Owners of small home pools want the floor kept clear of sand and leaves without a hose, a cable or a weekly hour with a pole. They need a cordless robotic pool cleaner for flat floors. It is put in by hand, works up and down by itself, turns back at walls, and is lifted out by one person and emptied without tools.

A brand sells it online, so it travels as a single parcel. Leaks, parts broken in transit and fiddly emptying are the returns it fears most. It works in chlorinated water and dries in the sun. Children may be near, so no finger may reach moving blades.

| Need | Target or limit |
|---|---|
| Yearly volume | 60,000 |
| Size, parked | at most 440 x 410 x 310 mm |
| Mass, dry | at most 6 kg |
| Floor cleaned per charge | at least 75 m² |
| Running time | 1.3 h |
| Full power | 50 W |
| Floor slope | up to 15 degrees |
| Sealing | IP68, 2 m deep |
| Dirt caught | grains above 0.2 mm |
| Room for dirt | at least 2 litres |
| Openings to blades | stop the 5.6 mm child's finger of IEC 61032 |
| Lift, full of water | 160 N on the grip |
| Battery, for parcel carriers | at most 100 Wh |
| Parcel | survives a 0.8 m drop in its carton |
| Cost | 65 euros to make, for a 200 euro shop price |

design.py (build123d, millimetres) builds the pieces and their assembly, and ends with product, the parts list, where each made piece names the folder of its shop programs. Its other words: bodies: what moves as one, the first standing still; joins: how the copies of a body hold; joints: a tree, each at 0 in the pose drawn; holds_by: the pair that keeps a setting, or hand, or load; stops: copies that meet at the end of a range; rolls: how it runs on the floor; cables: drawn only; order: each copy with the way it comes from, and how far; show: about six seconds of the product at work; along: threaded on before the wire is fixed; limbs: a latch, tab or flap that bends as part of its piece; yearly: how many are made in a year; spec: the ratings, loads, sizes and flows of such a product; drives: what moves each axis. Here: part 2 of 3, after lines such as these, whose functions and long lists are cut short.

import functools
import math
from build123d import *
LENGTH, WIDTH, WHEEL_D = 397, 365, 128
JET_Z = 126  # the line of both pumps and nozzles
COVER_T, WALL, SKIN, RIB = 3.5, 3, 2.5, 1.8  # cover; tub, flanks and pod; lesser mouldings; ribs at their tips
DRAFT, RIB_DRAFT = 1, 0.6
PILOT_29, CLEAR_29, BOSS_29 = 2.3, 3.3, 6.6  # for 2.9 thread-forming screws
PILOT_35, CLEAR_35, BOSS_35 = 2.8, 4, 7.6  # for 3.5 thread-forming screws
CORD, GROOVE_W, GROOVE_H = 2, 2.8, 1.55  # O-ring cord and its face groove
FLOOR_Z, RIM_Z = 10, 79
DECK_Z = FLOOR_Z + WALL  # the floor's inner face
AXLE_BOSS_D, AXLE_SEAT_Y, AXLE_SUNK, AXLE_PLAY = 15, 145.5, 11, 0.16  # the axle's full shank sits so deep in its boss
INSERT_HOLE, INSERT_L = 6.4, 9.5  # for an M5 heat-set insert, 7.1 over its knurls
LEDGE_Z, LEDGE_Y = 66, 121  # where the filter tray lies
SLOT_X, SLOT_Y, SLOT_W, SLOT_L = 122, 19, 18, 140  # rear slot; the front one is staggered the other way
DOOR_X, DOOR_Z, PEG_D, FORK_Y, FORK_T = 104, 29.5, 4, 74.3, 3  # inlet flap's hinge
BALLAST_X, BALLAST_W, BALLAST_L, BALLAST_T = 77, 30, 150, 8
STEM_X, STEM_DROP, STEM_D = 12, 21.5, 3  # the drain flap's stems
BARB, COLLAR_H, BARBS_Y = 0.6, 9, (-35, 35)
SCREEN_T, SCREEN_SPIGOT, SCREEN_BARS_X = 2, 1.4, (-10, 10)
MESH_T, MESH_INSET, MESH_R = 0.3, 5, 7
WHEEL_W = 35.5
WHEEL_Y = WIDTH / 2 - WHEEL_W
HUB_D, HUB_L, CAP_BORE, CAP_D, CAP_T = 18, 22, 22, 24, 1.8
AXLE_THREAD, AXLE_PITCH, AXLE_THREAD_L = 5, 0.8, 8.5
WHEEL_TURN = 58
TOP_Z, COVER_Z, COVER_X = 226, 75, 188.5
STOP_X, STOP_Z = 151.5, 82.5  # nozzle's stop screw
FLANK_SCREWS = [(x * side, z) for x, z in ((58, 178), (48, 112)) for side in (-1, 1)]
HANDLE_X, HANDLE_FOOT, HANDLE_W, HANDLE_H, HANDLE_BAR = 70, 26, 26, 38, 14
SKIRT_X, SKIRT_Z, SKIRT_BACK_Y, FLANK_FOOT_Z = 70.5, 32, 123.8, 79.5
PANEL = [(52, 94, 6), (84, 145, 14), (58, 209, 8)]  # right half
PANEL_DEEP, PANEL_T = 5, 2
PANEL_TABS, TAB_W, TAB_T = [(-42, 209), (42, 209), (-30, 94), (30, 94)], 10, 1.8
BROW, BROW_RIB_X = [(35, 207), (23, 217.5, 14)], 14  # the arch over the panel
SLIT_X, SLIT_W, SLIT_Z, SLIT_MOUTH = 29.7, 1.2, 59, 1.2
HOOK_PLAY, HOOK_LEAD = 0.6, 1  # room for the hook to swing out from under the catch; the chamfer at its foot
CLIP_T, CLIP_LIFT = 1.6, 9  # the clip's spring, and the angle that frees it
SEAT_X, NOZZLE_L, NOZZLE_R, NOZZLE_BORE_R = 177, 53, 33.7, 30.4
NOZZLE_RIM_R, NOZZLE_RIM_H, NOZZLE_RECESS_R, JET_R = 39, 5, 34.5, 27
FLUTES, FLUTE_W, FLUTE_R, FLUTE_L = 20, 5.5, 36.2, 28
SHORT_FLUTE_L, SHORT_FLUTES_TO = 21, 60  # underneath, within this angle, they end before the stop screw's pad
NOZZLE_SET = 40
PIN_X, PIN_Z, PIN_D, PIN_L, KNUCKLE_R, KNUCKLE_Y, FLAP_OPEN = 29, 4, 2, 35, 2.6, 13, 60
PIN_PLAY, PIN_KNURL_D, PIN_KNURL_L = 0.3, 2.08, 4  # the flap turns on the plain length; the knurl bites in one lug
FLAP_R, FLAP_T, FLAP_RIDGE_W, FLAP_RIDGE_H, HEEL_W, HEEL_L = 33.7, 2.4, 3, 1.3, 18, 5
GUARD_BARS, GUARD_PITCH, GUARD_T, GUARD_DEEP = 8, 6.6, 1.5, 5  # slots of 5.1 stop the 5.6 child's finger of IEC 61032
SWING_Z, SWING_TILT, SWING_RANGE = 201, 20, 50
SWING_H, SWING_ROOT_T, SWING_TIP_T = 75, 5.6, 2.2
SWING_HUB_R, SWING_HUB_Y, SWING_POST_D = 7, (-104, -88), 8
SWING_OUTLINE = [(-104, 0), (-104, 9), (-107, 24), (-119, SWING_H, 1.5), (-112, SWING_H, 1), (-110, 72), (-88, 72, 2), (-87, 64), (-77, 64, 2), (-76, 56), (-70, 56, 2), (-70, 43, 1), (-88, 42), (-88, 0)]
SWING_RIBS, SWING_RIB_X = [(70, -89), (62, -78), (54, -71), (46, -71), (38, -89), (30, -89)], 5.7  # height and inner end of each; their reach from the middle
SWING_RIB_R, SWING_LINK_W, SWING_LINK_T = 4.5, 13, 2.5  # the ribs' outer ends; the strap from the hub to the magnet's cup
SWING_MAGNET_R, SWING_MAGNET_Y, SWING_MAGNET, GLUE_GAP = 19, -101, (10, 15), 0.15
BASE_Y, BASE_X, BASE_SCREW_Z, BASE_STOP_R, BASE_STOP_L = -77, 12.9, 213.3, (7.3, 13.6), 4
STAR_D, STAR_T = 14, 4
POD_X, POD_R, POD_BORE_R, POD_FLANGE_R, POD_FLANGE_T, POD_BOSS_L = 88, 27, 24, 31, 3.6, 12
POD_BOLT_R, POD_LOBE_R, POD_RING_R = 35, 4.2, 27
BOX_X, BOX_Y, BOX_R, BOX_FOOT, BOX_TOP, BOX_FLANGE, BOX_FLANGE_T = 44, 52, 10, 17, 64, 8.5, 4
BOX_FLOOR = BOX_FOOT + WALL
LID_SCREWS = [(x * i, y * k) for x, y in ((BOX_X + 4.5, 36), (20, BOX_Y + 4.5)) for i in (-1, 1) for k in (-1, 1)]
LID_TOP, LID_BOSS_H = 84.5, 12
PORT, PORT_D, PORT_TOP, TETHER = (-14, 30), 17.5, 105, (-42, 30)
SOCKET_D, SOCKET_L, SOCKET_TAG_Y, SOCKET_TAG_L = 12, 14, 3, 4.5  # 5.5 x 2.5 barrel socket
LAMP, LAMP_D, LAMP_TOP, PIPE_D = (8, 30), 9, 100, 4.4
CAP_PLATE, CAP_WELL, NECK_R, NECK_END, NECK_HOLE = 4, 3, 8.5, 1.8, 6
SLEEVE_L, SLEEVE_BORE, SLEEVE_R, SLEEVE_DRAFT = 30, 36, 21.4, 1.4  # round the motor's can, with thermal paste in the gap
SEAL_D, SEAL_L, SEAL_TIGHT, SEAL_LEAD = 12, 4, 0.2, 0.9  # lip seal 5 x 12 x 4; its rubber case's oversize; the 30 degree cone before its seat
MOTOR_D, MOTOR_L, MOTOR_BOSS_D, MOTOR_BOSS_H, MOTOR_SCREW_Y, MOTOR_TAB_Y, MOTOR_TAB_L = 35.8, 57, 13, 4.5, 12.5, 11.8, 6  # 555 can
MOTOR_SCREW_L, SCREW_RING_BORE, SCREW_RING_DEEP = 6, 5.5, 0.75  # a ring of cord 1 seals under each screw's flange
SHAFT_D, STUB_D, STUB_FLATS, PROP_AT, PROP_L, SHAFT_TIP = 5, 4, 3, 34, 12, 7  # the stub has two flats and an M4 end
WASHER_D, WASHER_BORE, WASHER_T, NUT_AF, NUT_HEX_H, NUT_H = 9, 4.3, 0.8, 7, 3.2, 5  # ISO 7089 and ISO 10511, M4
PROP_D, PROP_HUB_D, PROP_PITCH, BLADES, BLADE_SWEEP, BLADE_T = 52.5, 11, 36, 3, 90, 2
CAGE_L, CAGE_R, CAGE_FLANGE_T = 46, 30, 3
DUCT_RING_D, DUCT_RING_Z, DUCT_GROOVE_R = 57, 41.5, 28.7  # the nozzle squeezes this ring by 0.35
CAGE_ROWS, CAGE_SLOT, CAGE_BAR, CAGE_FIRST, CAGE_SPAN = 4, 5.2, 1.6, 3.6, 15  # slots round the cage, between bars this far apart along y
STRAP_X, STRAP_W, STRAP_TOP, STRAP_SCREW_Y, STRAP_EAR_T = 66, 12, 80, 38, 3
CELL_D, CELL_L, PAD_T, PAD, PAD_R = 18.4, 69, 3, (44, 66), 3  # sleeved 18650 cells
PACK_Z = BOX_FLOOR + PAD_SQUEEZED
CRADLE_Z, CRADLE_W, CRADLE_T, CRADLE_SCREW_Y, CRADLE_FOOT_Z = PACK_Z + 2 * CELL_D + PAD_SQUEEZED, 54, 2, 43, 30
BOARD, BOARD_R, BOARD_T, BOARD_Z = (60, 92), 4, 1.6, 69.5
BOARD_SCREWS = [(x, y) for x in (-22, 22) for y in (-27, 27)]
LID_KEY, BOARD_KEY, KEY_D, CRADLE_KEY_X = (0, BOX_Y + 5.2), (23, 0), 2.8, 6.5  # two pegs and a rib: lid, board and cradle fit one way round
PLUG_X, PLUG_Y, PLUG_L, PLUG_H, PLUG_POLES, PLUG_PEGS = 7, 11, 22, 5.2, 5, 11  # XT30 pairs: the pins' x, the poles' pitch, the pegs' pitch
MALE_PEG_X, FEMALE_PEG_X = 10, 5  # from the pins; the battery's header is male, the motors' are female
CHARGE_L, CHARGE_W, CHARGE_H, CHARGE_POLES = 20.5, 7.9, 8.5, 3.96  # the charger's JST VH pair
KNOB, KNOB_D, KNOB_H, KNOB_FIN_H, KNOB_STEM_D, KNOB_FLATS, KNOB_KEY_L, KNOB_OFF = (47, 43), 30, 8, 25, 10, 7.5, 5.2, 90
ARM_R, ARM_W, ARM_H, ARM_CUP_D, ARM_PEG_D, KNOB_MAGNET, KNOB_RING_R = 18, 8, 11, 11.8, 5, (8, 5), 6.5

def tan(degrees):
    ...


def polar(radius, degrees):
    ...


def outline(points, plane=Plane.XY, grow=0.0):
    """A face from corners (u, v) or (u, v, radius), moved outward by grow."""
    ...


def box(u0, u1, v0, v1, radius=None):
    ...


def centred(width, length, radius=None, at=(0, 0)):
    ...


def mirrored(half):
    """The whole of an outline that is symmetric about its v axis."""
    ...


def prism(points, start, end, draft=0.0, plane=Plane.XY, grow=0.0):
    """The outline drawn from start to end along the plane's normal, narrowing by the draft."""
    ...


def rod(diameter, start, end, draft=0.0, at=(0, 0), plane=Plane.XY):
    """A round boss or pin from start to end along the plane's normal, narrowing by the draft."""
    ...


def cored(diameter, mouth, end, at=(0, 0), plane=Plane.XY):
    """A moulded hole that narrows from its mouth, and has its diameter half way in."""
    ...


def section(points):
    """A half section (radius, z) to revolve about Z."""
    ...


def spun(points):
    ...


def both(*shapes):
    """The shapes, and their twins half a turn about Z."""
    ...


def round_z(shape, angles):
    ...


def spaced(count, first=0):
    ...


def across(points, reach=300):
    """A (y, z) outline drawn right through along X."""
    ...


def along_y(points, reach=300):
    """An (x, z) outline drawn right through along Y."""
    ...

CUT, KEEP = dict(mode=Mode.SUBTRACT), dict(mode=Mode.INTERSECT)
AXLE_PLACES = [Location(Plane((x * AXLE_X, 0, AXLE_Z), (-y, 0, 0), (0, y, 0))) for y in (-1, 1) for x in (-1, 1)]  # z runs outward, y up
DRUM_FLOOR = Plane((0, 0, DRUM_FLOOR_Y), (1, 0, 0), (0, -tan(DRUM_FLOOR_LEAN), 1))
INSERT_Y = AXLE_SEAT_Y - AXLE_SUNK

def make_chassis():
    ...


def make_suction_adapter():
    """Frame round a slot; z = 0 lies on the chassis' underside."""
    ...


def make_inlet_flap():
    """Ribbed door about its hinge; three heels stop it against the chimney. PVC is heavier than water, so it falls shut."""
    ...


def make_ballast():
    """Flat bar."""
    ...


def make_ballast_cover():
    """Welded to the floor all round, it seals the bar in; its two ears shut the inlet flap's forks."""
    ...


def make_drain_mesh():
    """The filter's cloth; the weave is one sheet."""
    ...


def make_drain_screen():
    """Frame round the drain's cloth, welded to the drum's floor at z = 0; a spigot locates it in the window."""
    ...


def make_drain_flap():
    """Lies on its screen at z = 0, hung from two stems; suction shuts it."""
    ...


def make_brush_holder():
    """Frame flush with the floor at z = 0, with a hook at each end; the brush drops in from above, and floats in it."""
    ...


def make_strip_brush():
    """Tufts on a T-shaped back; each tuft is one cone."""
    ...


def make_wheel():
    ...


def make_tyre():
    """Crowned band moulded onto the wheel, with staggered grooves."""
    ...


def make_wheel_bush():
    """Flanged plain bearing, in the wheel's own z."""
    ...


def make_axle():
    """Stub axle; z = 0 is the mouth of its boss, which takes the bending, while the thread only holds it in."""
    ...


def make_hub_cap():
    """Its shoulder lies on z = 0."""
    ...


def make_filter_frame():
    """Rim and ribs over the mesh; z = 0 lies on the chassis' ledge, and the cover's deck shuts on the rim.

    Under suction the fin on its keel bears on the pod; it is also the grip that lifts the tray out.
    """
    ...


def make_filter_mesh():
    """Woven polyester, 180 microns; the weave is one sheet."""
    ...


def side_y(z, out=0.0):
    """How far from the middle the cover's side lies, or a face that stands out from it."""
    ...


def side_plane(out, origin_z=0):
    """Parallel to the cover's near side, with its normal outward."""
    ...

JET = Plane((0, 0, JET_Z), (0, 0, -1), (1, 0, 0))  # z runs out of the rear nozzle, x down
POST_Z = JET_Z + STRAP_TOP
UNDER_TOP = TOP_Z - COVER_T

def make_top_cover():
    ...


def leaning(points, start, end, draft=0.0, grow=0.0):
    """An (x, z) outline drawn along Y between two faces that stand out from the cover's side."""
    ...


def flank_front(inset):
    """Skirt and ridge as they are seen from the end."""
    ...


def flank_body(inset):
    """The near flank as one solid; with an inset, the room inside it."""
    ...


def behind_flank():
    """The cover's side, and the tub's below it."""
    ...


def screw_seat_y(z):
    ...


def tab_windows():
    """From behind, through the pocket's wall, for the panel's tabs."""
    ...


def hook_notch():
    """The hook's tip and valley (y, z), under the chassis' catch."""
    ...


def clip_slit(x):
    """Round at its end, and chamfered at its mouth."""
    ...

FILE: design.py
def make_flank():
    """Side moulding of the cover; its skirt carries the clip between two slits."""
    with BuildPart() as flank:
        add(flank_body(0))
        add(flank_body(WALL), **CUT)
        add(behind_flank(), **CUT)
        # the clip is thinned to bend, above a hook that runs right across it, with a lead-in at its foot
        tip, valley = hook_notch()
        way_out = [(SKIRT_X + 5, valley[1] - 0.1), (SKIRT_X + 5, tip[1] + 0.4), (SLIT_X, tip[1] + 0.4)]  # for the slide that forms the hook
        with BuildPart(**CUT):
            add(flank_front(CLIP_T))
            add(prism([(-SLIT_X, valley[1] - 0.1), *way_out, (SLIT_X, SLIT_Z + 6), (-SLIT_X, SLIT_Z + 6)], SKIRT_BACK_Y - 1, WIDTH / 2, DRAFT, Plane.XZ), **KEEP)
        add(across([tip, valley, (valley[0], SKIRT_Z + WALL), (tip[0], SKIRT_Z + WALL)], SLIT_X))
        add(across([(tip[0], SKIRT_Z + 4 * HOOK_LEAD), (tip[0] - HOOK_LEAD, SKIRT_Z), (tip[0], SKIRT_Z)], SLIT_X), **CUT)
        for side in (-1, 1):
            add(clip_slit(side * SLIT_X), **CUT)
            add(prism(box(side * BROW_RIB_X - 0.8, side * BROW_RIB_X + 0.8, PANEL[-1][1] + 2.5, BROW[-1][1] + 1), side_y(BASE_SCREW_Z, SKIN - 1), side_y(BASE_SCREW_Z, SKIN + 7), DRAFT, Plane.XZ))
        # screw seats and windows behind the panel
        for x, z in FLANK_SCREWS:
            add(rod(7.5, screw_seat_y(z) - 1.5, screw_seat_y(z), at=(x, z), plane=Plane.XZ))
            add(rod(6.4, screw_seat_y(z), screw_seat_y(z) + 3, at=(x, z), plane=Plane.XZ), **CUT)
        add([rod(CLEAR_29, side_y(z) - 2, side_y(z) + 6, at=(x, z), plane=Plane.XZ) for x, z in [*FLANK_SCREWS, (0, BASE_SCREW_Z)]], **CUT)
        add(tab_windows(), **CUT)
    return flank.part


def make_side_panel():
    with BuildPart() as panel:
        add(leaning(mirrored(PANEL), SKIN, SKIN + PANEL_DEEP, DRAFT, -0.1))
        add([leaning(centred(TAB_W, 2 * BARB + 0.1, at=at), SKIN, SKIN + TAB_T) for at in PANEL_TABS])
        add(leaning(mirrored(PANEL), SKIN - 1, SKIN + PANEL_DEEP - PANEL_T, DRAFT, -1.7), **CUT)
    return panel.part


def handle_body(inset):
    foot = HANDLE_X + HANDLE_FOOT / 2
    with BuildPart() as body:
        add(prism(mirrored([(foot + 4, -10), (foot - 16, HANDLE_H, 18)]), -HANDLE_W, HANDLE_W, plane=Plane.XZ, grow=-inset))
        add(prism(mirrored([(HANDLE_W / 2 + 0.4, -10), (HANDLE_W / 2 - 1, HANDLE_H + 0.6, 6)]), -LENGTH, LENGTH, plane=Plane.YZ, grow=-inset), **KEEP)
    return body.part


def handle_gap():
    return along_y(mirrored([(HANDLE_X - HANDLE_FOOT / 2 + 3, -10), (HANDLE_X - HANDLE_FOOT / 2 - 8, HANDLE_H - HANDLE_BAR, 10)]))


def make_handle():
    """Arch, open underneath, with its feet on z = 0."""
    with BuildPart() as handle:
        add(handle_body(0))
        add(handle_body(SKIN), **CUT)
        with BuildPart(mode=Mode.PRIVATE) as inside:
            add(both(rod(BOSS_35 - 0.6, 0, HANDLE_H, -RIB_DRAFT, (HANDLE_X, 0))))
            for x in (-HANDLE_X, -40, -20, 0, 20, 40, HANDLE_X):
                add(prism(centred(1.2, 2 * HANDLE_W, at=(x, 0)), 0 if abs(x) == HANDLE_X else HANDLE_H - HANDLE_BAR - 1, HANDLE_H, -RIB_DRAFT))
            add(handle_body(1), **KEEP)
        add(inside.part)
        add(handle_gap(), **CUT)
        split(bisect_by=Plane.XY, keep=Keep.TOP)
        with BuildPart(mode=Mode.PRIVATE) as pilots:
            add(both(rod(PILOT_35 + 0.15, 0, HANDLE_H, RIB_DRAFT, (HANDLE_X, 0))))
            add(handle_body(SKIN - 0.5), **KEEP)
        add(pilots.solids(), **CUT)
    return handle.part


# ---------------------------------------------------------------- nozzles


def nozzle_groove():
    """The stop screw's tip runs in it."""
    z, floor = STOP_X - SEAT_X, JET_Z - STOP_Z - 12.4
    half = NOZZLE_SET + math.degrees(math.asin(1.5 / (floor + 0.8)))
    return Solid.revolve(section(box(floor, NOZZLE_R + 1, z - 1.7, z + 1.7)), 2 * half, Axis.Z).rotate(Axis.Z, -half)


def make_nozzle():
    with BuildPart() as nozzle:
        revolve(section([(NOZZLE_BORE_R + 0.6, -NOZZLE_L), (NOZZLE_R - 1, -NOZZLE_L), (NOZZLE_R - 0.7, 1 - NOZZLE_L), (NOZZLE_R, -SKIN), (NOZZLE_RIM_R - 0.2, -SKIN, 1.5), (NOZZLE_RIM_R, 0), (NOZZLE_RIM_R - 0.3, NOZZLE_RIM_H, 2), (NOZZLE_RECESS_R + 0.2, NOZZLE_RIM_H, 1),
                         (NOZZLE_RECESS_R, 0), (JET_R, 0), (JET_R + 0.1, -1.5), (NOZZLE_BORE_R - 0.6, -4.5), (NOZZLE_BORE_R + 0.05, 2 - NOZZLE_L)]), Axis.Z)
        for angle in spaced(FLUTES):
            length = SHORT_FLUTE_L if min(angle, 360 - angle) < SHORT_FLUTES_TO else FLUTE_L
            add(prism(box(NOZZLE_R - 2.4, FLUTE_R, -FLUTE_W / 2, FLUTE_W / 2, 1.8), -1, -length, DRAFT).rotate(Axis.Z, angle))
        add(prism(box(-NOZZLE_RIM_R - 1.2, 2 - NOZZLE_RIM_R, -1.2, 1.2, 1), 0, 3.5, DRAFT))  # pointer
        lug = [(PIN_X - KNUCKLE_R, -1), (PIN_X + 4.6, -1), (PIN_X + 4.6, NOZZLE_RIM_H - 0.4), (PIN_X + KNUCKLE_R, PIN_Z + KNUCKLE_R, 1.5), (PIN_X - KNUCKLE_R + 0.1, PIN_Z + KNUCKLE_R, 2.4)]
        for side in (-1, 1):
            add(prism(lug, side * (KNUCKLE_Y + 0.3), side * PIN_L / 2, plane=Plane.XZ))
            # the pin's way in, and its lead-in
            add(prism(box(PIN_X - 1.5, PIN_X + 1.5, side * PIN_L / 2, side * NOZZLE_RIM_R), PIN_Z - 1.5, 2 * NOZZLE_RIM_H, -DRAFT), **CUT)
            add(rod(PIN_D + 0.6, side * PIN_L / 2, side * (PIN_L / 2 - 0.6), 30, (PIN_X, PIN_Z), Plane.XZ), **CUT)
        with BuildPart():  # finger guard
            with GridLocations(0, GUARD_PITCH, 1, GUARD_BARS):
                add(prism(centred(2 * NOZZLE_R, GUARD_T), 0, -GUARD_DEEP, RIB_DRAFT))
            add(prism(centred(GUARD_T, 2 * NOZZLE_R), 0, -GUARD_DEEP, RIB_DRAFT))
            add(rod(2 * NOZZLE_BORE_R + 1, 0, -GUARD_DEEP), **KEEP)
        add(prism(box(PIN_X + 3, PIN_X + 7, -HEEL_W / 2 - 0.5, HEEL_W / 2 + 0.5), 0, NOZZLE_RIM_H + 1, -DRAFT), **CUT)  # room for the flap's heel
        add(rod(PIN_D, -NOZZLE_RIM_R, NOZZLE_RIM_R, at=(PIN_X, PIN_Z), plane=Plane.XZ), **CUT)
        add(nozzle_groove(), **CUT)
    return nozzle.part


def flap_heel():
    """The ends (x, z) of the face that lies on the nozzle's seat when the flap is open."""
    ends = [Vector(along, -PIN_Z).rotate(Axis.Z, FLAP_OPEN) for along in (0.5, HEEL_L)]
    return [(PIN_X + end.X, PIN_Z + end.Y) for end in ends]


def make_nozzle_flap():
    """In the nozzle's own frame; a ridge runs down to the pad that carries its knuckle."""
    heel, top = flap_heel(), PIN_Z + KNUCKLE_R - 0.1
    with BuildPart() as flap:
        add(rod(2 * FLAP_R, 0, FLAP_T + FLAP_RIDGE_H + 1, DRAFT))
        add(across(mirrored([(FLAP_R + 1, -1), (FLAP_R + 1, FLAP_T - 0.6), (FLAP_RIDGE_W / 2, FLAP_T + 0.2), (FLAP_RIDGE_W / 6, FLAP_T + FLAP_RIDGE_H)])), **KEEP)
        shoulder = PIN_X - KNUCKLE_R - 1.1
        add(prism([(-FLAP_R - 1, -FLAP_R - 1), (shoulder, -FLAP_R - 1), (shoulder, -KNUCKLE_Y), (PIN_X, -KNUCKLE_Y), (PIN_X, KNUCKLE_Y), (shoulder, KNUCKLE_Y), (shoulder, FLAP_R + 1), (-FLAP_R - 1, FLAP_R + 1)], -1, 9), **KEEP)
        add(prism([(PIN_X, 0.2 - KNUCKLE_Y), (PIN_X, KNUCKLE_Y - 0.2), (-3, 6.5, 6), (-3, -6.5, 6)], 1, PIN_Z + 0.6, 12))
        add(rod(2 * KNUCKLE_R, -KNUCKLE_Y, KNUCKLE_Y, at=(PIN_X, PIN_Z), plane=Plane.XZ))
        add(along_y([(PIN_X, PIN_Z - KNUCKLE_R + 0.2), *heel, (heel[1][0], top), (PIN_X, top)], HEEL_W / 2))
        add(rod(PIN_D + PIN_PLAY, -FLAP_R, FLAP_R, at=(PIN_X, PIN_Z), plane=Plane.XZ), **CUT)
    return flap.part


# ---------------------------------------------------------------- swing plate


def vane_side(z):
    return (SWING_ROOT_T + (SWING_TIP_T - SWING_ROOT_T) * z / SWING_H) / 2, z


def make_swing_plate():
    """Ribbed, tapering vane above its pivot, with the magnet's cup below."""
    near, far = (-y for y in SWING_HUB_Y)
    cup_d, (y0, z0), (y1, z1, _) = SWING_MAGNET[0] + 4, *SWING_OUTLINE[2:4]
    link = [(SWING_LINK_W / 2, SWING_MAGNET_Y + 0.25), (SWING_LINK_W / 2, SWING_MAGNET_Y + SWING_LINK_T)]
    with BuildPart() as plate:
        extrude(outline(SWING_OUTLINE, Plane.YZ), SWING_ROOT_T, both=True)
        add(along_y(mirrored([vane_side(-1), vane_side(SWING_H + 1)])), **KEEP)
        for z, inner in SWING_RIBS:
            outer = y0 + 1.5 + (y1 - y0) * (z - z0) / (z1 - z0)
            with BuildPart():
                add([prism(box(outer - 2, inner, z - 0.9, z + 0.9, 0.8), 0, side * SWING_RIB_X, 3, Plane.YZ) for side in (-1, 1)])
                add(prism(mirrored([(SWING_RIB_X, outer, SWING_RIB_R), (SWING_RIB_X, inner + 1)]), z - 2, z + 2), **KEEP)
        add(rod(2 * SWING_HUB_R, far, near, plane=Plane.XZ))
        add(rod(cup_d, -SWING_MAGNET_Y, -SWING_MAGNET_Y - SWING_MAGNET[1] - 1.6, at=(0, -SWING_MAGNET_R), plane=Plane.XZ))
        add(prism(box(-2, 2, -SWING_MAGNET_R, 0), far + 0.5, -SWING_MAGNET_Y - 0.5, plane=Plane.XZ))
        add(prism([(0, SWING_MAGNET_Y + 0.1), *link, (0, SWING_MAGNET_Y + SWING_LINK_T + 0.2), *((-x, y) for x, y in reversed(link))], -SWING_MAGNET_R, 0))
        add(swing_holes(), **CUT)
    return plate.part


def swing_holes():
    return [rod(SWING_POST_D + 0.45, -SWING_HUB_Y[1] - 1, 1 - SWING_HUB_Y[0], RIB_DRAFT, plane=Plane.XZ), rod(SWING_MAGNET[0] + GLUE_GAP, -SWING_MAGNET_Y - SWING_MAGNET[1], 1 - SWING_MAGNET_Y, -RIB_DRAFT, (0, -SWING_MAGNET_R), Plane.XZ)]


def make_swing_base():
    """Plugs into the brow; a post for the plate and two lugs that stop it."""
    near, far = (-y for y in SWING_HUB_Y)
    screw, face = BASE_SCREW_Z - SWING_Z, SKIN - BASE_Y
    low, high = ((end.X, end.Y) for end in (Vector(vane_side(r)).rotate(Axis.Z, -SWING_RANGE) for r in BASE_STOP_R))
    lug, web = [low, high, (high[0], -1), (low[0] + 0.3, -1)], box(4, low[0] + 1, -0.8, low[1] - 0.2)
    with BuildPart() as base:
        add(prism(mirrored([(5, -7, 4), (BASE_X, -3, 3), (BASE_X, screw + 3.9, 1.5)]), -BASE_Y, face, DRAFT, Plane.XZ))
        with BuildPart(mode=Mode.PRIVATE) as tongue:
            add(prism(box(-BASE_X, BASE_X, screw - 3.8, screw + 3.9, 1.5), -BASE_Y, 55, RIB_DRAFT, Plane.XZ))
            split(bisect_by=side_plane(SKIN, SWING_Z), keep=Keep.TOP)
            for side in (-1, 1):
                add(prism(centred(6.6, 4, 1, (side * 7.6, screw)), 55, -BASE_Y, RIB_DRAFT, Plane.XZ), **CUT)
        add(tongue.part)
        add(rod(SWING_POST_D + 2.6, face - 1, far - 0.3, DRAFT, plane=Plane.XZ))
        add(rod(SWING_POST_D, far - 1, near + 0.3, RIB_DRAFT, plane=Plane.XZ))
        stops = [prism(lug, far + BASE_STOP_L, face - 1, -RIB_DRAFT, Plane.XZ, -0.03), prism(web, far - 0.5, face - 1, -RIB_DRAFT, Plane.XZ)]
        add([*stops, *(stop.mirror(Plane.YZ) for stop in stops)])
        add([cored(PILOT_29, near + 1, near - 11, plane=Plane.XZ), rod(CLEAR_29, face + 1, 55, -RIB_DRAFT, (0, screw), Plane.XZ), rod(5.6, -BASE_Y - 1, far - 2.5, DRAFT, plane=Plane.XZ), rod(3.4, far - 3, near - 12.5, DRAFT, plane=Plane.XZ)], **CUT)
    return base.part


def make_star_knob():
    """Keeps the swing plate on its post."""
    lobes = [(*polar(STAR_D / 2 + (0.8 if k % 2 else -1.6), angle), 1.4 if k % 2 else 1.6) for k, angle in enumerate(spaced(12))]
    with BuildPart() as knob:
        add(prism(lobes, 0, STAR_T, 2))
        Cylinder(CLEAR_29 / 2, 3 * STAR_T, **CUT)
    return knob.part


# ---------------------------------------------------------------- power knob


def make_power_knob():
    """z = 0 is the cover's top; an O-ring under it gives the friction."""
    r, ring, foot = KNOB_D / 2, KNOB_RING_R, -COVER_T - KNOB_KEY_L
    with BuildPart() as knob:
        revolve(section([(0, foot), (KNOB_STEM_D / 2 - 0.06, foot), (KNOB_STEM_D / 2 + 0.06, GROOVE_H), (ring + GROOVE_W / 2, GROOVE_H), (ring + GROOVE_W / 2, 0.3), (ring + GROOVE_W / 2 + 1.4, 0.3), (ring + GROOVE_W / 2 + 1.6, KNOB_H - 5), (r - 2.2, KNOB_H - 5), (r - 2, 0.3), (r, 0.3),
                         (r - 0.4, KNOB_H - 2.6, 2), (0, KNOB_H - 2.4)]), Axis.Z)
        with BuildPart(mode=Mode.PRIVATE) as fin:
            add(prism(centred(KNOB_D - 4, 4.4, 1.6), KNOB_H - 4, KNOB_FIN_H, 1.5))
            add(along_y(mirrored([(r, 0), (r - 6, KNOB_FIN_H - 0.5, 6)])), **KEEP)
        add(fin.part)
        add(both(prism(box(KNOB_FLATS / 2, KNOB_STEM_D, -KNOB_STEM_D, KNOB_STEM_D), -COVER_T - 0.1, foot - 1, -RIB_DRAFT)), **CUT)
        add(cored(PILOT_29, foot, 2), **CUT)
    return knob.part


def make_magnet_arm():
    """z = 0 is the cover's underside; the magnet lies at -x, just over the pod's lid."""
    with BuildPart() as arm:
        add(rod(KNOB_STEM_D + 5, -0.1, -KNOB_KEY_L - 2, DRAFT))
        add(rod(ARM_CUP_D, -0.1, -ARM_H, RIB_DRAFT, (-ARM_R, 0)))
        add(prism(box(-ARM_R, 0, -ARM_W / 2, ARM_W / 2), -0.1, -3.1))
        add(flatted(KNOB_STEM_D + 0.2, KNOB_FLATS + 0.16, 0, -KNOB_KEY_L, RIB_DRAFT), **CUT)
        add(rod(CLEAR_29, 0, -ARM_H), **CUT)
        add(rod(KNOB_MAGNET[0] + GLUE_GAP, KNOB_MAGNET[1] - ARM_H, -ARM_H - 1, -RIB_DRAFT, (-ARM_R, 0)), **CUT)
        add(rod(ARM_CUP_D - 4, 0, KNOB_MAGNET[1] + 2 - ARM_H, DRAFT, (-ARM_R, 0)), **CUT)
    return arm.part


# ---------------------------------------------------------------- pod

ALONG = Plane((0, 0, 0), (0, 0, -1), (1, 0, 0))  # z runs out of the pod's rear end, x down
POD_BOLTS = [polar(POD_BOLT_R, angle) for angle in spaced(4)]
BOX_PLAN = centred(2 * BOX_X, 2 * BOX_Y, BOX_R)


def end_flange(start, end, draft=0.0):
    """A disc with four lobes, along z."""
    corner = POD_BOLT_R + POD_LOBE_R * math.sqrt(2)
    with BuildPart() as flange:
        add(prism([(*polar(corner, angle), POD_LOBE_R) for angle in spaced(4)], start, end, draft))
        add(rod(2 * POD_FLANGE_R, start, end, draft))
    return flange.part


def crowned(half_x, half_y, radius):
    """A plan whose ends fall away from y = 0 by the draft."""
    crown = half_x + half_y * tan(RIB_DRAFT)
    return [(crown, 0), (half_x, half_y, radius), (-half_x, half_y, radius), (-crown, 0), (-half_x, -half_y, radius), (half_x, -half_y, radius)]


def keeled(foot, top):
    """Everything from foot to top; the underside rises from y = 0 by the draft."""
    return across([(0, foot), (100, foot + 100 * tan(RIB_DRAFT)), (100, top), (-100, top), (-100, foot + 100 * tan(RIB_DRAFT))])


def lid_screw_z(y):
    return BOX_TOP - BOX_FLANGE_T + abs(y) * tan(RIB_DRAFT)


@functools.cache
def box_room():
    """The battery box, open to the motors' tube, less its bosses and ribs."""
    with BuildPart() as room:
        add(prism(BOX_PLAN, BOX_TOP + 1, BOX_FLOOR, RIB_DRAFT, grow=0.2 - WALL))
        add(prism(centred(2 * (BOX_X - WALL) - 1, 36, 3), BOX_FLOOR + 0.5, 12, RIB_DRAFT))
        add(both(rod(BOSS_29, CRADLE_FOOT_Z, BOX_FLOOR - 1, -DRAFT, (0, CRADLE_SCREW_Y))), **CUT)
        add(both(cored(PILOT_29, CRADLE_FOOT_Z + 1, BOX_FLOOR, (0, CRADLE_SCREW_Y))))
        add(prism(box(CRADLE_KEY_X - RIB / 2, CRADLE_KEY_X + RIB / 2, CRADLE_SCREW_Y, BOX_Y), CRADLE_FOOT_Z + CRADLE_T, BOX_FLOOR - 1, -RIB_DRAFT), **CUT)
        for side in (-1, 1):
            add(both(prism(centred(RIB, 12, at=(1.5 * CELL_D + 1.2, side * 26)), PACK_Z + CELL_D / 2 + 1, BOX_FLOOR - 1, -RIB_DRAFT)), **CUT)
    return room.part


def pod_bore():
    ends = [(POD_BORE_R, POD_X - 0.5), (POD_BORE_R + 0.5, POD_X), (0, POD_X)]
    return spun([*((r, -z) for r, z in reversed(ends)), (POD_BORE_R - POD_X * tan(RIB_DRAFT), 0), *ends]).rotate(Axis.Z, 180).moved(Location(ALONG))


def pod_pilots():
    """For the cage's screws, and two more that core out the side lugs."""
    return [cored(PILOT_29, POD_X, POD_X - POD_BOSS_L + 1.5, at, ALONG) for at in [*POD_BOLTS, (0, POD_FLANGE_R), (0, -POD_FLANGE_R)]]


def lid_screw_holes():
    return [rod(CLEAR_29, BOX_TOP - BOX_FLANGE_T - 0.1, BOX_TOP + 1, at=at) for at in [*LID_SCREWS, LID_KEY]]


def make_pod_shell():
    """A tube for the two motors under a box for battery and board."""
    inner = POD_X - POD_FLANGE_T
    with BuildPart() as end:
        add(end_flange(inner, POD_X).moved(Location(ALONG)))
        add(prism([(inner, 0), (inner + 50 * tan(RIB_DRAFT), 50), (POD_X + 1, 50), (POD_X + 1, -50), (inner + 50 * tan(RIB_DRAFT), -50)], -50, 50), **KEEP)
        for side in (-1, 1):
            add(rod(BOSS_29, POD_X - POD_BOSS_L, POD_X - 1, at=(side * POD_BOLT_R, 0), plane=ALONG))
            add(prism(box(side * (POD_R - 1), side * (POD_BOLT_R - 2.5), -1, 1), POD_X - POD_BOSS_L + 0.5, POD_X - 1, plane=ALONG))
            lug = [(-3.1, side * (POD_R - 2)), (3.1, side * (POD_R - 2)), *((u * 2.9, side * (POD_BOLT_R + BOSS_29 / 2), 2.8) for u in (1, -1))]
            add(prism(lug, POD_X - POD_BOSS_L, POD_X - 1, plane=ALONG))
    with BuildPart() as flange:
        add(prism(crowned(BOX_X + BOX_FLANGE, BOX_Y + BOX_FLANGE, BOX_R + BOX_FLANGE), 0, BOX_TOP))
        add(keeled(BOX_TOP - BOX_FLANGE_T, BOX_TOP + 1), **KEEP)
    with BuildPart() as shell:
        add(prism(crowned(BOX_X, BOX_Y, BOX_R), 0, BOX_TOP))
        add(keeled(BOX_FOOT - 0.3, BOX_TOP + 1), **KEEP)
        add([flange.part, rod(2 * POD_R, -POD_X, POD_X, plane=ALONG), *both(end.part)])
        add(pod_bore(), **CUT)
        add(box_room(), **CUT)
        add([*lid_screw_holes(), *both(*pod_pilots())], **CUT)
    return shell.part


@functools.cache
def lid_room():
    with BuildPart() as room:
        add(prism(BOX_PLAN, BOX_TOP - 3, LID_TOP - SKIN, DRAFT, grow=-WALL - 1.8))
        add([rod(SOCKET_D + 0.1, PORT_TOP, LID_TOP - SKIN - 1, -RIB_DRAFT, PORT), rod(PIPE_D + 0.1, LAMP_TOP, LID_TOP - SKIN - 1, -RIB_DRAFT, LAMP)])
    return room.part


LID_RING = -0.6  # the cord's middle, from the box's outside


def lid_groove():
    with BuildPart() as groove:
        add(prism(BOX_PLAN, BOX_TOP - 0.1, BOX_TOP + GROOVE_H, grow=LID_RING + GROOVE_W / 2))
        add(prism(BOX_PLAN, BOX_TOP - 1, BOX_TOP + 2, grow=LID_RING - GROOVE_W / 2), **CUT)
    return groove.part


def lid_pilots():
    return [cored(PILOT_29, BOX_TOP - 1, BOX_TOP + LID_BOSS_H - 1.5, at) for at in LID_SCREWS]


def make_pod_lid():
    with BuildPart() as lid:
        add(prism(BOX_PLAN, BOX_TOP, LID_TOP, DRAFT, grow=-2.2))
        fillet(lid.edges().group_by(Axis.Z)[-1], 3)
        add(prism(BOX_PLAN, BOX_TOP, BOX_TOP + 3.6, DRAFT, grow=BOX_FLANGE))
        add(prism(BOX_PLAN, BOX_TOP, BOX_TOP - 2, 8, grow=-WALL - 0.15))  # pilot
        add(rod(KEY_D, BOX_TOP, BOX_TOP - 3, 3, LID_KEY))
        add([rod(BOSS_29, BOX_TOP + 1, BOX_TOP + LID_BOSS_H, DRAFT, at) for at in LID_SCREWS])
        add([rod(PORT_D, LID_TOP - 1, PORT_TOP, RIB_DRAFT, PORT), rod(LAMP_D, LID_TOP - 1, LAMP_TOP, RIB_DRAFT, LAMP)])
        add([lid_room(), lid_groove(), *lid_pilots()], **CUT)
    return lid.part

BOSS_SEAT_D, BOSS_SEAT_Z = MOTOR_BOSS_D + 0.05, MOTOR_BOSS_H + 0.2
SEAL_Z = BOSS_SEAT_Z + SEAL_LEAD
SEAL_END = SEAL_Z + 2 * SEAL_L
SEAT_LEAD = 0.3  # chamfer on the sleeve's mouth and on the boss's seat


def end_cap_blank():
    """The cap without its bores."""
    top, groove = SEAL_END + NECK_END, (POD_RING_R - GROOVE_W / 2, POD_RING_R + GROOVE_W / 2)
    with BuildPart() as cap:
        add(end_flange(0, CAP_PLATE, 2.5))
        add(rod(2 * POD_BORE_R - 1, CAP_PLATE, CAP_WELL, 20), **CUT)
        revolve(section([(0, 1), (NECK_R + 0.6, 1), (NECK_R + 0.6, CAP_WELL), (NECK_R, CAP_WELL, 0.5), (NECK_R - (top - CAP_WELL) * tan(SLEEVE_DRAFT), top, 1.5), (0, top)]), Axis.Z)
        # pilot for the shell, and the sleeve
        revolve(section([(0, 0), (0, -SLEEVE_L), (SLEEVE_R - SLEEVE_L * tan(SLEEVE_DRAFT), -SLEEVE_L, 0.8), (SLEEVE_R, -3, 1), (POD_BORE_R - 0.8, -3), (POD_BORE_R - 0.35, -2.3), (POD_BORE_R - 0.25, 0)]), Axis.Z)
        revolve(section([(JET_R - 1.8, CAP_PLATE), (JET_R + 0.15, CAP_PLATE), (JET_R - 0.2, CAP_PLATE + 1.5), (JET_R - 1.6, CAP_PLATE + 1.5)]), Axis.Z)  # pilot for the cage
        revolve(section([(groove[0] - 0.1, 0), (groove[1] + 0.1, 0), (groove[1] - 0.1, GROOVE_H), (groove[0] + 0.1, GROOVE_H)]), Axis.Z, **CUT)
        add([rod(CLEAR_29 + 0.4, CAP_PLATE, 0, 3, at) for at in POD_BOLTS], **CUT)
        add(both(rod(3.2, CAP_WELL - SCREW_RING_DEEP, -1, -3, (0, MOTOR_SCREW_Y)), rod(SCREW_RING_BORE, CAP_WELL - SCREW_RING_DEEP, CAP_PLATE, -3, (0, MOTOR_SCREW_Y))), **CUT)
    return cap.part


def make_end_cap():
    """Carries a motor on z = 0 and two lip seals in its neck; its sleeve leads the motor's heat to the wetted face."""
    sleeve, boss, seal = SLEEVE_BORE / 2, BOSS_SEAT_D / 2, SEAL_D / 2
    lead = SEAT_LEAD / tan(30)
    with BuildPart() as cap:
        add(end_cap_blank())
        revolve(section([(0, -SLEEVE_L), (sleeve + SEAT_LEAD, -SLEEVE_L), (sleeve, lead - SLEEVE_L), (sleeve, 0), (boss + SEAT_LEAD, 0), (boss, lead), (boss, BOSS_SEAT_Z), (seal, SEAL_Z), (seal, SEAL_END), (0, SEAL_END)]), Axis.Z, **CUT)
        add(rod(NECK_HOLE, SEAL_END, SEAL_END + NECK_END), **CUT)
    return cap.part


def cage_bore():
    return rod(2 * JET_R + 0.6, 0, CAGE_L, RIB_DRAFT)


def cage_seat(x):
    """The flange thins from x = 0 by the draft."""
    return CAGE_FLANGE_T - abs(x) * tan(RIB_DRAFT)


def make_intake_cage():
    """A grid that lets the filtered water in and keeps fingers out, and the propeller's duct beyond it."""
    with BuildPart() as cage:
        add(end_flange(0, CAGE_FLANGE_T + 1))
        add(along_y([(-50, -1), (50, -1), *((x, cage_seat(x)) for x in (50, 0, -50))]), **KEEP)
        groove = (DUCT_RING_Z - GROOVE_W / 2, DUCT_RING_Z + GROOVE_W / 2)
        revolve(section([(0, 1), (CAGE_R, 1), (CAGE_R, groove[0] - 0.05), (DUCT_GROOVE_R, groove[0]), (DUCT_GROOVE_R, groove[1]), (CAGE_R, groove[1] + 0.05), (CAGE_R, CAGE_L - 1.5), (CAGE_R - 0.7, CAGE_L), (0, CAGE_L)]), Axis.Z)
        add(cage_bore(), **CUT)
        spans = [(CAGE_BAR / 2, CAGE_SPAN - CAGE_BAR / 2), (CAGE_SPAN + CAGE_BAR / 2, CAGE_R + 2)]
        rows = [CAGE_FIRST + row * (CAGE_SLOT + CAGE_BAR) for row in range(CAGE_ROWS)]
        slots = [box(side * near, side * far, z, z + CAGE_SLOT) for z in rows for near, far in spans for side in (-1, 1)]
        add(both(*(prism(slot, CAGE_R + 0.5, CAGE_BAR, RIB_DRAFT, Plane.YZ) for slot in slots)), **CUT)
        add([rod(CLEAR_29, -1, CAGE_FLANGE_T + 1, at=at) for at in POD_BOLTS], **CUT)
    return cage.part


def helicoid(r0, r1, low, high, start, end):
    """A strip between two radii that climbs at the propeller's pitch, from one angle to another."""
    steps = [start + (end - start) * k / 6 for k in range(7)]
    rise = lambda angle: (PROP_L - BLADE_T) / 2 + (angle - BLADE_SWEEP / 2) * PROP_PITCH / 360
    return Solid.make_loft([section(box(r0, r1, rise(angle) + low, rise(angle) + high)).outer_wire().rotate(Axis.Z, angle) for angle in steps])


def flatted(diameter, flats, start, end, draft=0.0):
    """A round with two flats."""
    with BuildPart() as solid:
        add(rod(diameter, start, end, draft))
        add(both(prism(box(flats / 2, diameter, -diameter, diameter), start, end, -draft)), **CUT)
    return solid.part


def under_blades(radius):
    return round_z(helicoid(PROP_HUB_D / 2 - 2, radius, -16, BLADE_T / 2, 0, BLADE_SWEEP), spaced(BLADES))


def make_propeller():
    """Three blades on a hub that sits on the stub's two flats, clamped between washers; its bore is snug half way along."""
    r = PROP_D / 2
    with BuildPart() as blade:
        add(helicoid(PROP_HUB_D / 2 - 1.5, r + 2, 0, BLADE_T, 0, BLADE_SWEEP))
        with BuildSketch() as plan:
            add(Face(Wire.make_circle(r)).rotate(Axis.Z, 200))
            add(outline([polar(2, BLADE_SWEEP / 2), polar(3 * r, 1), polar(3 * r, BLADE_SWEEP - 1)]), **KEEP)
            fillet(plan.vertices().sort_by_distance((0, 0, 0))[-2:], 7)
        extrude(amount=PROP_L + 1, **KEEP)
    with BuildPart() as roots:  # under each blade the hub's draft runs the other way
        add(under_blades(PROP_HUB_D))
        add(rod(PROP_HUB_D + 0.1, 0, PROP_L, -DRAFT), **KEEP)
    with BuildPart() as propeller:
        add([rod(PROP_HUB_D, 0, PROP_L, DRAFT), *roots.solids()])
        add(round_z(blade.part, spaced(BLADES)))
        add([*(flatted(STUB_D, STUB_FLATS, PROP_L / 2, end, -RIB_DRAFT) for end in (0, PROP_L)), rod(STUB_D + 0.8, 0, 0.9, 45)], **CUT)
    return propeller.part


def strap_line(radius):
    top = radius + STRAP_TOP * tan(DRAFT)
    return mirrored([(radius - radius * tan(DRAFT), -radius, radius - 0.01), (top + 2 * tan(DRAFT), STRAP_TOP + 2)])


def make_pod_strap():
    """Draws the pod up against the cover."""
    with BuildPart() as strap:
        add(across(strap_line(POD_R + SKIN), STRAP_W))
        add(prism(centred(2 * STRAP_W, 2 * STRAP_SCREW_Y + 10), STRAP_TOP - STRAP_EAR_T, STRAP_TOP))
        add(across(strap_line(POD_R), STRAP_W + 1), **CUT)
        add(prism(centred(STRAP_W, 2 * STRAP_SCREW_Y + 9, 4), STRAP_TOP, -POD_R - SKIN - 1, RIB_DRAFT), **KEEP)
        add(both(rod(CLEAR_35, STRAP_TOP - STRAP_EAR_T - 0.5, STRAP_TOP + 1, at=(0, STRAP_SCREW_Y))), **CUT)
    return strap.part


def cradle_line(grow):
    half = CELL_L / 2 + 0.3 + grow
    return mirrored([(half + (CRADLE_Z - CRADLE_FOOT_Z) * tan(DRAFT), CRADLE_FOOT_Z - 1), (half, CRADLE_Z + grow, 0.8 + grow)])


def make_battery_cradle():
    """Holds the pack down on its pads and carries the board."""
    with BuildPart() as cradle:
        add(across(cradle_line(CRADLE_T), CRADLE_W))
        add(prism(centred(16, 2 * CRADLE_SCREW_Y + 8, 3), CRADLE_FOOT_Z, CRADLE_FOOT_Z + CRADLE_T))
        add(across(cradle_line(0), CRADLE_W + 1), **CUT)
        add(prism(centred(CRADLE_W, 2 * BOX_Y), CRADLE_FOOT_Z, BOARD_Z, RIB_DRAFT), **KEEP)
        add([rod(BOSS_29, CRADLE_Z + 1, BOARD_Z, DRAFT, at) for at in BOARD_SCREWS])
        add(rod(KEY_D + 0.4, CRADLE_Z + 1, BOARD_Z + BOARD_T + 1, DRAFT, BOARD_KEY))
        add(prism(box(CRADLE_KEY_X - RIB, CRADLE_W, CRADLE_SCREW_Y - 0.6, BOX_Y), CRADLE_FOOT_Z, CRADLE_FOOT_Z + CRADLE_T, -DRAFT), **CUT)
        add([cored(PILOT_29, BOARD_Z + 1, CRADLE_Z - 1, at) for at in BOARD_SCREWS], **CUT)
        add(both(rod(CLEAR_29, CRADLE_FOOT_Z - 1, CRADLE_FOOT_Z + 3, at=(0, CRADLE_SCREW_Y))), **CUT)
    return cradle.part


def make_battery_pad():
    with BuildPart() as pad:
        extrude(outline(centred(*PAD, PAD_R)), PAD_T)
    return pad.part


def make_control_board():
    with BuildPart() as board:
        extrude(outline(centred(*BOARD, BOARD_R)), BOARD_T)
        with Locations(*BOARD_SCREWS, BOARD_KEY):
            Cylinder(1.6, 3 * BOARD_T, **CUT)
        pairs = [(-PLUG_X, -PLUG_Y, CHARGE_POLES, 1.7)]
        for side, y, peg_x in ((1, PLUG_Y, MALE_PEG_X), (1, -PLUG_Y, FEMALE_PEG_X), (-1, PLUG_Y, FEMALE_PEG_X)):
            pairs += [(side * PLUG_X, y, PLUG_POLES, 1.9), (side * (PLUG_X + peg_x), y, PLUG_PEGS, 1)]
        for x, y, pitch, d in pairs:
            with Locations((x, y)), GridLocations(0, pitch, 1, 2):
                Cylinder(d / 2, 3 * BOARD_T, **CUT)
    return board.part


def make_light_pipe():
    """Its head lies on z = 0; its foot stands over the board's lamp."""
    foot = BOARD_Z + BOARD_T + 2.5 - LAMP_TOP
    with BuildPart() as pipe:
        revolve(section([(0, foot), (PIPE_D / 2 + foot * tan(RIB_DRAFT), foot), (PIPE_D / 2, 0), (LAMP_D / 2 - 0.3, 0), (LAMP_D / 2 - 0.3, 1.4, 1), (0, 1.4)]), Axis.Z)
    return pipe.part


def make_port_cap():
    """Tethered cap over the charging socket; z = 0 is the cover's top."""
    grip, top, reach = PORT_D / 2 - 0.55, JET_Z + PORT_TOP - TOP_Z + 2.3, TETHER[0] - PORT[0]
    with BuildPart() as cap:
        extrude(outline(box(reach - 4, PORT_D / 2 + 6, -4, 4, 3)), 1.2)
        add(spun([(0, 0), (grip + 2, 0), (grip + 1.8, top + 1.6, 1.5), (0, top + 1.6)]))
        add(spun([(0, 0), (grip + 0.7, 0), (grip, 0.9), (grip, top), (0, top)]), **CUT)
        with Locations((reach, 0)):
            add(spun([(0, 0), (STEM_D / 2, 0), (STEM_D / 2, -COVER_T), (STEM_D / 2 + BARB, -COVER_T), (0.8, -COVER_T - 3.5), (0, -COVER_T - 3.5)]))
    return cap.part


# ---------------------------------------------------------------- bought parts


def make_motor():
    """Closed 555 can with its face on z = 0."""
    with BuildPart() as motor:
        revolve(section([(0, -MOTOR_L - 3), (MOTOR_BOSS_D / 2, -MOTOR_L - 3), (MOTOR_BOSS_D / 2, -MOTOR_L), (MOTOR_D / 2 - 0.5, -MOTOR_L), (MOTOR_D / 2 - 0.5, 5 - MOTOR_L), (MOTOR_D / 2, 5 - MOTOR_L), (MOTOR_D / 2, 0, 1), (MOTOR_BOSS_D / 2, 0), (MOTOR_BOSS_D / 2, MOTOR_BOSS_H, 0.5), (0, MOTOR_BOSS_H)]), Axis.Z)
        add(both(prism(centred(3.6, 0.5, at=(0, MOTOR_TAB_Y)), -MOTOR_L, -MOTOR_L - MOTOR_TAB_L)))
        add([rod(SHAFT_D + 0.04, MOTOR_BOSS_H, -MOTOR_L), *both(rod(3, 0, -4, at=(0, MOTOR_SCREW_Y)))], **CUT)
    return motor.part


def make_motor_shaft():
    """The stub passes the seals' lips without touching, and a cone on the shoulder opens them."""
    shoulder, tip, r, stub = PROP_AT - WASHER_T, PROP_AT + PROP_L + SHAFT_TIP, SHAFT_D / 2, STUB_D / 2
    with BuildPart() as shaft:
        revolve(section([(0, 0.1 - MOTOR_L), (r, 0.1 - MOTOR_L), (r, shoulder - 0.5), (r - 0.15, shoulder), (stub, shoulder), (stub, tip - 0.4), (stub - 0.4, tip), (0, tip)]), Axis.Z)
        add(both(prism(box(STUB_FLATS / 2, r, -r, r), PROP_AT, tip)), **CUT)
    return shaft.part


def make_shaft_seal():
    """Rubber-cased, with a chamfer on the rim that enters first."""
    r, case = SHAFT_D / 2, (SEAL_D + SEAL_TIGHT) / 2
    with BuildPart() as seal:
        revolve(section([(r + 0.5, 0), (case, 0), (case, SEAL_L - 0.7), (case - 0.35, SEAL_L), (case - 1.1, SEAL_L), (case - 1.1, 1.2), (r + 1.2, 1.2), (r + 1, SEAL_L - 0.6), (r + 0.3, SEAL_L - 0.6), (r - 0.1, SEAL_L - 1.4)]), Axis.Z)
    return seal.part


def make_battery():
    """Six cells in a sleeve, with the protection board on its +x side."""
    with BuildPart() as pack:
        add(prism(centred(2 * CELL_D + 14, CELL_D + 14, 7, (0, CELL_D)), -CELL_L / 2, CELL_L / 2, plane=Plane.XZ))
        add([rod(CELL_D - 0.02, -CELL_L / 2, CELL_L / 2, at=(x * CELL_D, z * CELL_D), plane=Plane.XZ) for x in (-1, 0, 1) for z in (0.5, 1.5)])
        add(prism(box(CELL_D, 1.5 * CELL_D + 3, -28, 28), 13, 32))
    return pack.part


def make_plug(peg_x):
    """Right-angle XT30 header, with its pins at x = 0; the plug that pulls out of it is one body with it."""
    with BuildPart() as plug:
        add(prism(centred(2 * PLUG_POLES, PLUG_H, 1.2, (0, PLUG_H / 2)), 4, PLUG_L, plane=Plane.YZ))
        add(prism(centred(3, PLUG_PEGS + 1, at=(peg_x, 0)), 0, 2.5))
        add([prism(box(-1, 4.5, y - 0.9, y + 0.9), 0, 3.5) for y in (-PLUG_POLES / 2, PLUG_POLES / 2)])
        add([rod(d, 0.5, -BOARD_T - 1, at=(x, side * pitch / 2)) for x, pitch, d in ((0, PLUG_POLES, 1.6), (peg_x, PLUG_PEGS, 0.8)) for side in (-1, 1)])
    return plug.part


def make_charger_plug():
    """Right-angle JST VH header, with its pins at x = 0; the plug that pulls out of it is one body with it."""
    with BuildPart() as plug:
        add(prism(box(4.2, CHARGE_L, -CHARGE_W / 2, CHARGE_W / 2), 0, CHARGE_H))
        with GridLocations(0, CHARGE_POLES, 1, 2):
            add(along_y([(-0.57, -BOARD_T - 1), (0.57, -BOARD_T - 1), (0.57, 3.7), (5, 3.7), (5, 4.8), (-0.57, 4.8)], 0.57))
    return plug.part


def make_charging_socket():
    with BuildPart() as socket:
        revolve(section([(0, -SOCKET_L), (SOCKET_D / 2, -SOCKET_L), (SOCKET_D / 2, 0), (6.9, 0), (6.9, 1.5), (6.4, 2), (3.15, 2), (3.15, -8), (1.2, -8), (1.2, 1, 0.6), (0, 1)]), Axis.Z)
        add(both(prism(centred(2.2, 0.4, at=(0, SOCKET_TAG_Y)), -SOCKET_L, -SOCKET_L - SOCKET_TAG_L)))
    return socket.part


def make_lid_ring():
    with BuildPart() as ring:
        path = outline(BOX_PLAN, grow=LID_RING).outer_wire()
        with BuildSketch(Plane(path @ 0, z_dir=path % 0)):
            Circle(CORD / 2)
        sweep(path=path)
    return ring.part


def make_o_ring(bore, cord):
    with BuildPart() as ring:
        Torus((bore + cord) / 2, cord / 2)
    return ring.part


def make_pan_screw(d, length, head_d, head_h, point):
    with BuildPart() as screw:
        revolve(section([(0, -length), (point, -length), (d / 2, -length + (0.8 * d if point < d / 4 else 0.36)), (d / 2, 0), (head_d / 2, 0), (head_d / 2, 0.5 * head_h), (0.32 * head_d, head_h), (0, head_h)]), Axis.Z)
        add(round_z(prism(centred(0.5 * head_d, 0.12 * head_d), head_h, 0.35 * head_h), (0, 90)), **CUT)
    return screw.part


def make_flanged_screw():
    """ISO 7380-2, M3."""
    with BuildPart() as screw:
        revolve(section([(0, -MOTOR_SCREW_L), (1.15, -MOTOR_SCREW_L), (1.5, 0.35 - MOTOR_SCREW_L), (1.5, 0), (3.45, 0), (3.45, 0.7), (2.6, 0.7), (1.5, 1.65), (0, 1.65)]), Axis.Z)
        with BuildSketch(Plane.XY.offset(1.65)):
            RegularPolygon(1, 6, major_radius=False)
        extrude(amount=-1.1, **CUT)
    return screw.part


def make_tapping_screw(d, length):
    return make_pan_screw(d, length, 1.9 * d, 0.83 * d, 0.1 * d)


def make_ring(outside, bore, low, high):
    with BuildPart() as ring:
        revolve(section(box(bore / 2, outside / 2, low, high)), Axis.Z)
    return ring.part


def make_round(d, length):
    with BuildPart() as part:
        Cylinder(d / 2, length, align=(Align.CENTER, Align.CENTER, Align.MIN))
        chamfer(part.edges().filter_by(GeomType.CIRCLE), 0.2)
    return part.part


def make_hinge_pin():
    """Solid, with a straight knurl at its -z end; the knurl is one band."""
    r, knurl, half = PIN_D / 2, PIN_KNURL_D / 2, PIN_L / 2
    with BuildPart() as pin:
        revolve(section([(0, -half), (knurl, -half), (knurl, PIN_KNURL_L - half - 0.3), (r, PIN_KNURL_L - half), (r, half - 0.6), (r - 0.3, half), (0, half)]), Axis.Z)
    return pin.part


def make_axle_insert():
    """Its face is z = 0; the knurls melt into the boss, and are one band at the hole's size."""
    bore, r = AXLE_THREAD / 2, INSERT_HOLE / 2
    with BuildPart() as insert:
        revolve(section([(bore + 0.2, 0), (r + 0.04, 0), (r + 0.04, 2 - INSERT_L), (r - 0.05, 1.7 - INSERT_L), (r - 0.05, -INSERT_L), (bore, -INSERT_L), (bore, -AXLE_PITCH - 0.2), (bore + 0.2, -AXLE_PITCH)]), Axis.Z)
    return insert.part


def make_lock_nut():
    with BuildPart() as nut:
        with BuildSketch():
            RegularPolygon(NUT_AF / 2, 6, major_radius=False)
        extrude(amount=NUT_HEX_H)
        add(rod(NUT_AF - 0.4, NUT_HEX_H, NUT_H, 15))
        Cylinder(STUB_D / 2, 3 * NUT_H, **CUT)
    return nut.part


# ---------------------------------------------------------------- places

TURNS = [Location(), Rot(0, 0, 180)]  # rear, then front; near, then far
POD = Pos(0, 0, JET_Z)
PUMPS = [turn * Location(JET) * Pos(0, 0, POD_X) for turn in TURNS]  # on the motors' faces
NOZZLES = [turn * Location(JET) * Pos(0, 0, SEAT_X) for turn in TURNS]
WHEELS = [place * Pos(0, 0, WHEEL_Y) * Rot(0, 0, WHEEL_TURN) for place in AXLE_PLACES]
DRAINS = [place * Location(DRUM_FLOOR) for place in AXLE_PLACES]
BALLASTS = [turn * Pos(BALLAST_X, SLOT_Y, DECK_Z) for turn in TURNS]
SWING = Pos(0, 0, SWING_Z) * Rot(0, SWING_TILT, 0)
NEAR, UPWARD = Rot(90, 0, 0), Rot(180, 0, 0)  # a screw driven from the near side; one driven from below
BOARD_TOP = JET_Z + BOARD_Z + BOARD_T

if __name__ == "__main__":
    wheel, tyre, bush, axle, hub_cap = make_wheel(), make_tyre(), make_wheel_bush(), make_axle(), make_hub_cap()
    adapter, inlet_flap, ballast, ballast_cover, drain_flap = make_suction_adapter(), make_inlet_flap(), make_ballast(), make_ballast_cover(), make_drain_flap()
    screen, screen_mesh = make_drain_screen(), make_drain_mesh()
    flank, panel, nozzle, nozzle_flap = make_flank(), make_side_panel(), make_nozzle(), make_nozzle_flap()
    end_cap, cage, propeller, strap, pad = make_end_cap(), make_intake_cage(), make_propeller(), make_pod_strap(), make_battery_pad()
    motor, shaft, seal, plug, nut, pin = make_motor(), make_motor_shaft(), make_shaft_seal(), make_plug(FEMALE_PEG_X), make_lock_nut(), make_hinge_pin()
    washer = make_ring(WASHER_D, WASHER_BORE, 0, WASHER_T)
    cap_ring, duct_ring, screw_ring = make_o_ring(2 * POD_RING_R - CORD, CORD), make_o_ring(DUCT_RING_D, CORD), make_o_ring(3, 1)
    axle_insert, stop_insert = make_axle_insert(), make_ring(4, 3, -6, 0)
    screw, long_screw, cage_screw, base_screw = (make_tapping_screw(2.9, length) for length in (9.5, 13, 16, 25))
    strap_screw, motor_screw, stop_screw = make_tapping_screw(3.5, 16), make_flanged_screw(), make_pan_screw(3, 12, 5.6, 2.4, 1.15)
    assembly = Compound(children=[
        Location() * make_chassis(),  # Chassis-1
        *[turn * Pos(SLOT_X, SLOT_Y, FLOOR_Z) * adapter for turn in TURNS],  # Suction adapter
        *[turn * Pos(DOOR_X, SLOT_Y, DOOR_Z) * inlet_flap for turn in TURNS],  # Inlet flap
        *[place * ballast for place in BALLASTS],  # Ballast
        *[place * ballast_cover for place in BALLASTS],  # Ballast cover
        *[place * screen for place in DRAINS],  # Drain screen
        *[place * Pos(0, 0, SCREEN_T - MESH_T) * screen_mesh for place in DRAINS],  # Drain mesh
        *[place * Pos(0, 0, SCREEN_T) * drain_flap for place in DRAINS],  # Drain flap
        Pos(0, 0, FLOOR_Z) * make_brush_holder(),  # Brush holder-1
        Pos(0, 0, FLOOR_Z) * make_strip_brush(),  # Strip brush-1
        *[place * Pos(0, 0, INSERT_Y) * axle_insert for place in AXLE_PLACES],  # Axle insert
        *[place * Pos(0, 0, AXLE_SEAT_Y) * axle for place in AXLE_PLACES],  # Axle
        *[place * wheel for place in WHEELS],  # Wheel
        *[place * tyre for place in WHEELS],  # Tyre
        *[place * bush for place in WHEELS],  # Wheel bush
        *[place * Pos(0, 0, WHEEL_W - CAP_T) * hub_cap for place in WHEELS],  # Hub cap
        Pos(0, 0, LEDGE_Z) * make_filter_frame(),  # Filter frame-1
        Pos(0, 0, LEDGE_Z) * make_filter_mesh(),  # Filter mesh-1
        Location() * make_top_cover(),  # Top cover-1
        *[turn * flank for turn in TURNS],  # Flank
        *[turn * Pos(x, -screw_seat_y(z), z) * NEAR * screw for turn in TURNS for x, z in FLANK_SCREWS],  # Flank screw
        *[turn * panel for turn in TURNS],  # Side panel
        Pos(0, 0, TOP_Z) * make_handle(),  # Handle-1
        *[turn * Pos(HANDLE_X, 0, UNDER_TOP) * UPWARD * strap_screw for turn in TURNS],  # Handle screw
        *[place * nozzle for place in NOZZLES],  # Nozzle
        *[place * nozzle_flap for place in NOZZLES],  # Nozzle flap
        *[place * Pos(PIN_X, 0, PIN_Z) * NEAR * pin for place in NOZZLES],  # Flap pin
        *[turn * Pos(STOP_X, 0, STOP_Z) * UPWARD * stop_insert for turn in TURNS],  # Stop insert
        *[turn * Pos(STOP_X, 0, STOP_Z) * UPWARD * stop_screw for turn in TURNS],  # Stop screw
        Pos(0, 0, SWING_Z) * make_swing_base(),  # Swing base-1
        Pos(0, BASE_Y - SKIN, BASE_SCREW_Z) * NEAR * base_screw,  # Base screw-1
        SWING * make_swing_plate(),  # Swing plate-1
        SWING * Pos(0, SWING_MAGNET_Y + SWING_MAGNET[1], -SWING_MAGNET_R) * NEAR * make_round(*SWING_MAGNET),  # Swing magnet-1
        Pos(0, SWING_HUB_Y[0] - 0.3, SWING_Z) * NEAR * make_star_knob(),  # Star knob-1
        Pos(0, SWING_HUB_Y[0] - 0.3 - STAR_T, SWING_Z) * NEAR * long_screw,  # Star screw-1
        Pos(*KNOB, TOP_Z) * make_power_knob(),  # Power knob-1
        Pos(*KNOB, TOP_Z + GROOVE_H / 2) * make_o_ring(2 * KNOB_RING_R - CORD, CORD),  # Knob ring-1
        Pos(*KNOB, UNDER_TOP) * make_magnet_arm(),  # Magnet arm-1
        Pos(KNOB[0] - ARM_R, KNOB[1], UNDER_TOP - ARM_H) * make_round(*KNOB_MAGNET),  # Knob magnet-1
        Pos(*KNOB, UNDER_TOP - KNOB_KEY_L - 2) * UPWARD * screw,  # Knob screw-1
        Pos(*PORT, TOP_Z) * make_port_cap(),  # Port cap-1
        POD * make_pod_shell(),  # Pod shell-1
        POD * make_pod_lid(),  # Pod lid-1
        POD * Pos(0, 0, BOX_TOP + GROOVE_H / 2) * make_lid_ring(),  # Lid ring-1
        *[POD * Pos(x, y, lid_screw_z(y)) * UPWARD * long_screw for x, y in LID_SCREWS],  # Lid screw
        POD * Pos(*PORT, PORT_TOP) * make_charging_socket(),  # Charging socket-1
        POD * Pos(*LAMP, LAMP_TOP) * make_light_pipe(),  # Light pipe-1
        *[turn * POD * Pos(STRAP_X, 0) * strap for turn in TURNS],  # Pod strap
        *[turn * Pos(STRAP_X, side * STRAP_SCREW_Y, POST_Z - STRAP_EAR_T) * UPWARD * strap_screw for turn in TURNS for side in (-1, 1)],  # Strap screw
        *[place * end_cap for place in PUMPS],  # End cap
        *[place * Pos(0, 0, GROOVE_H / 2) * cap_ring for place in PUMPS],  # Cap ring
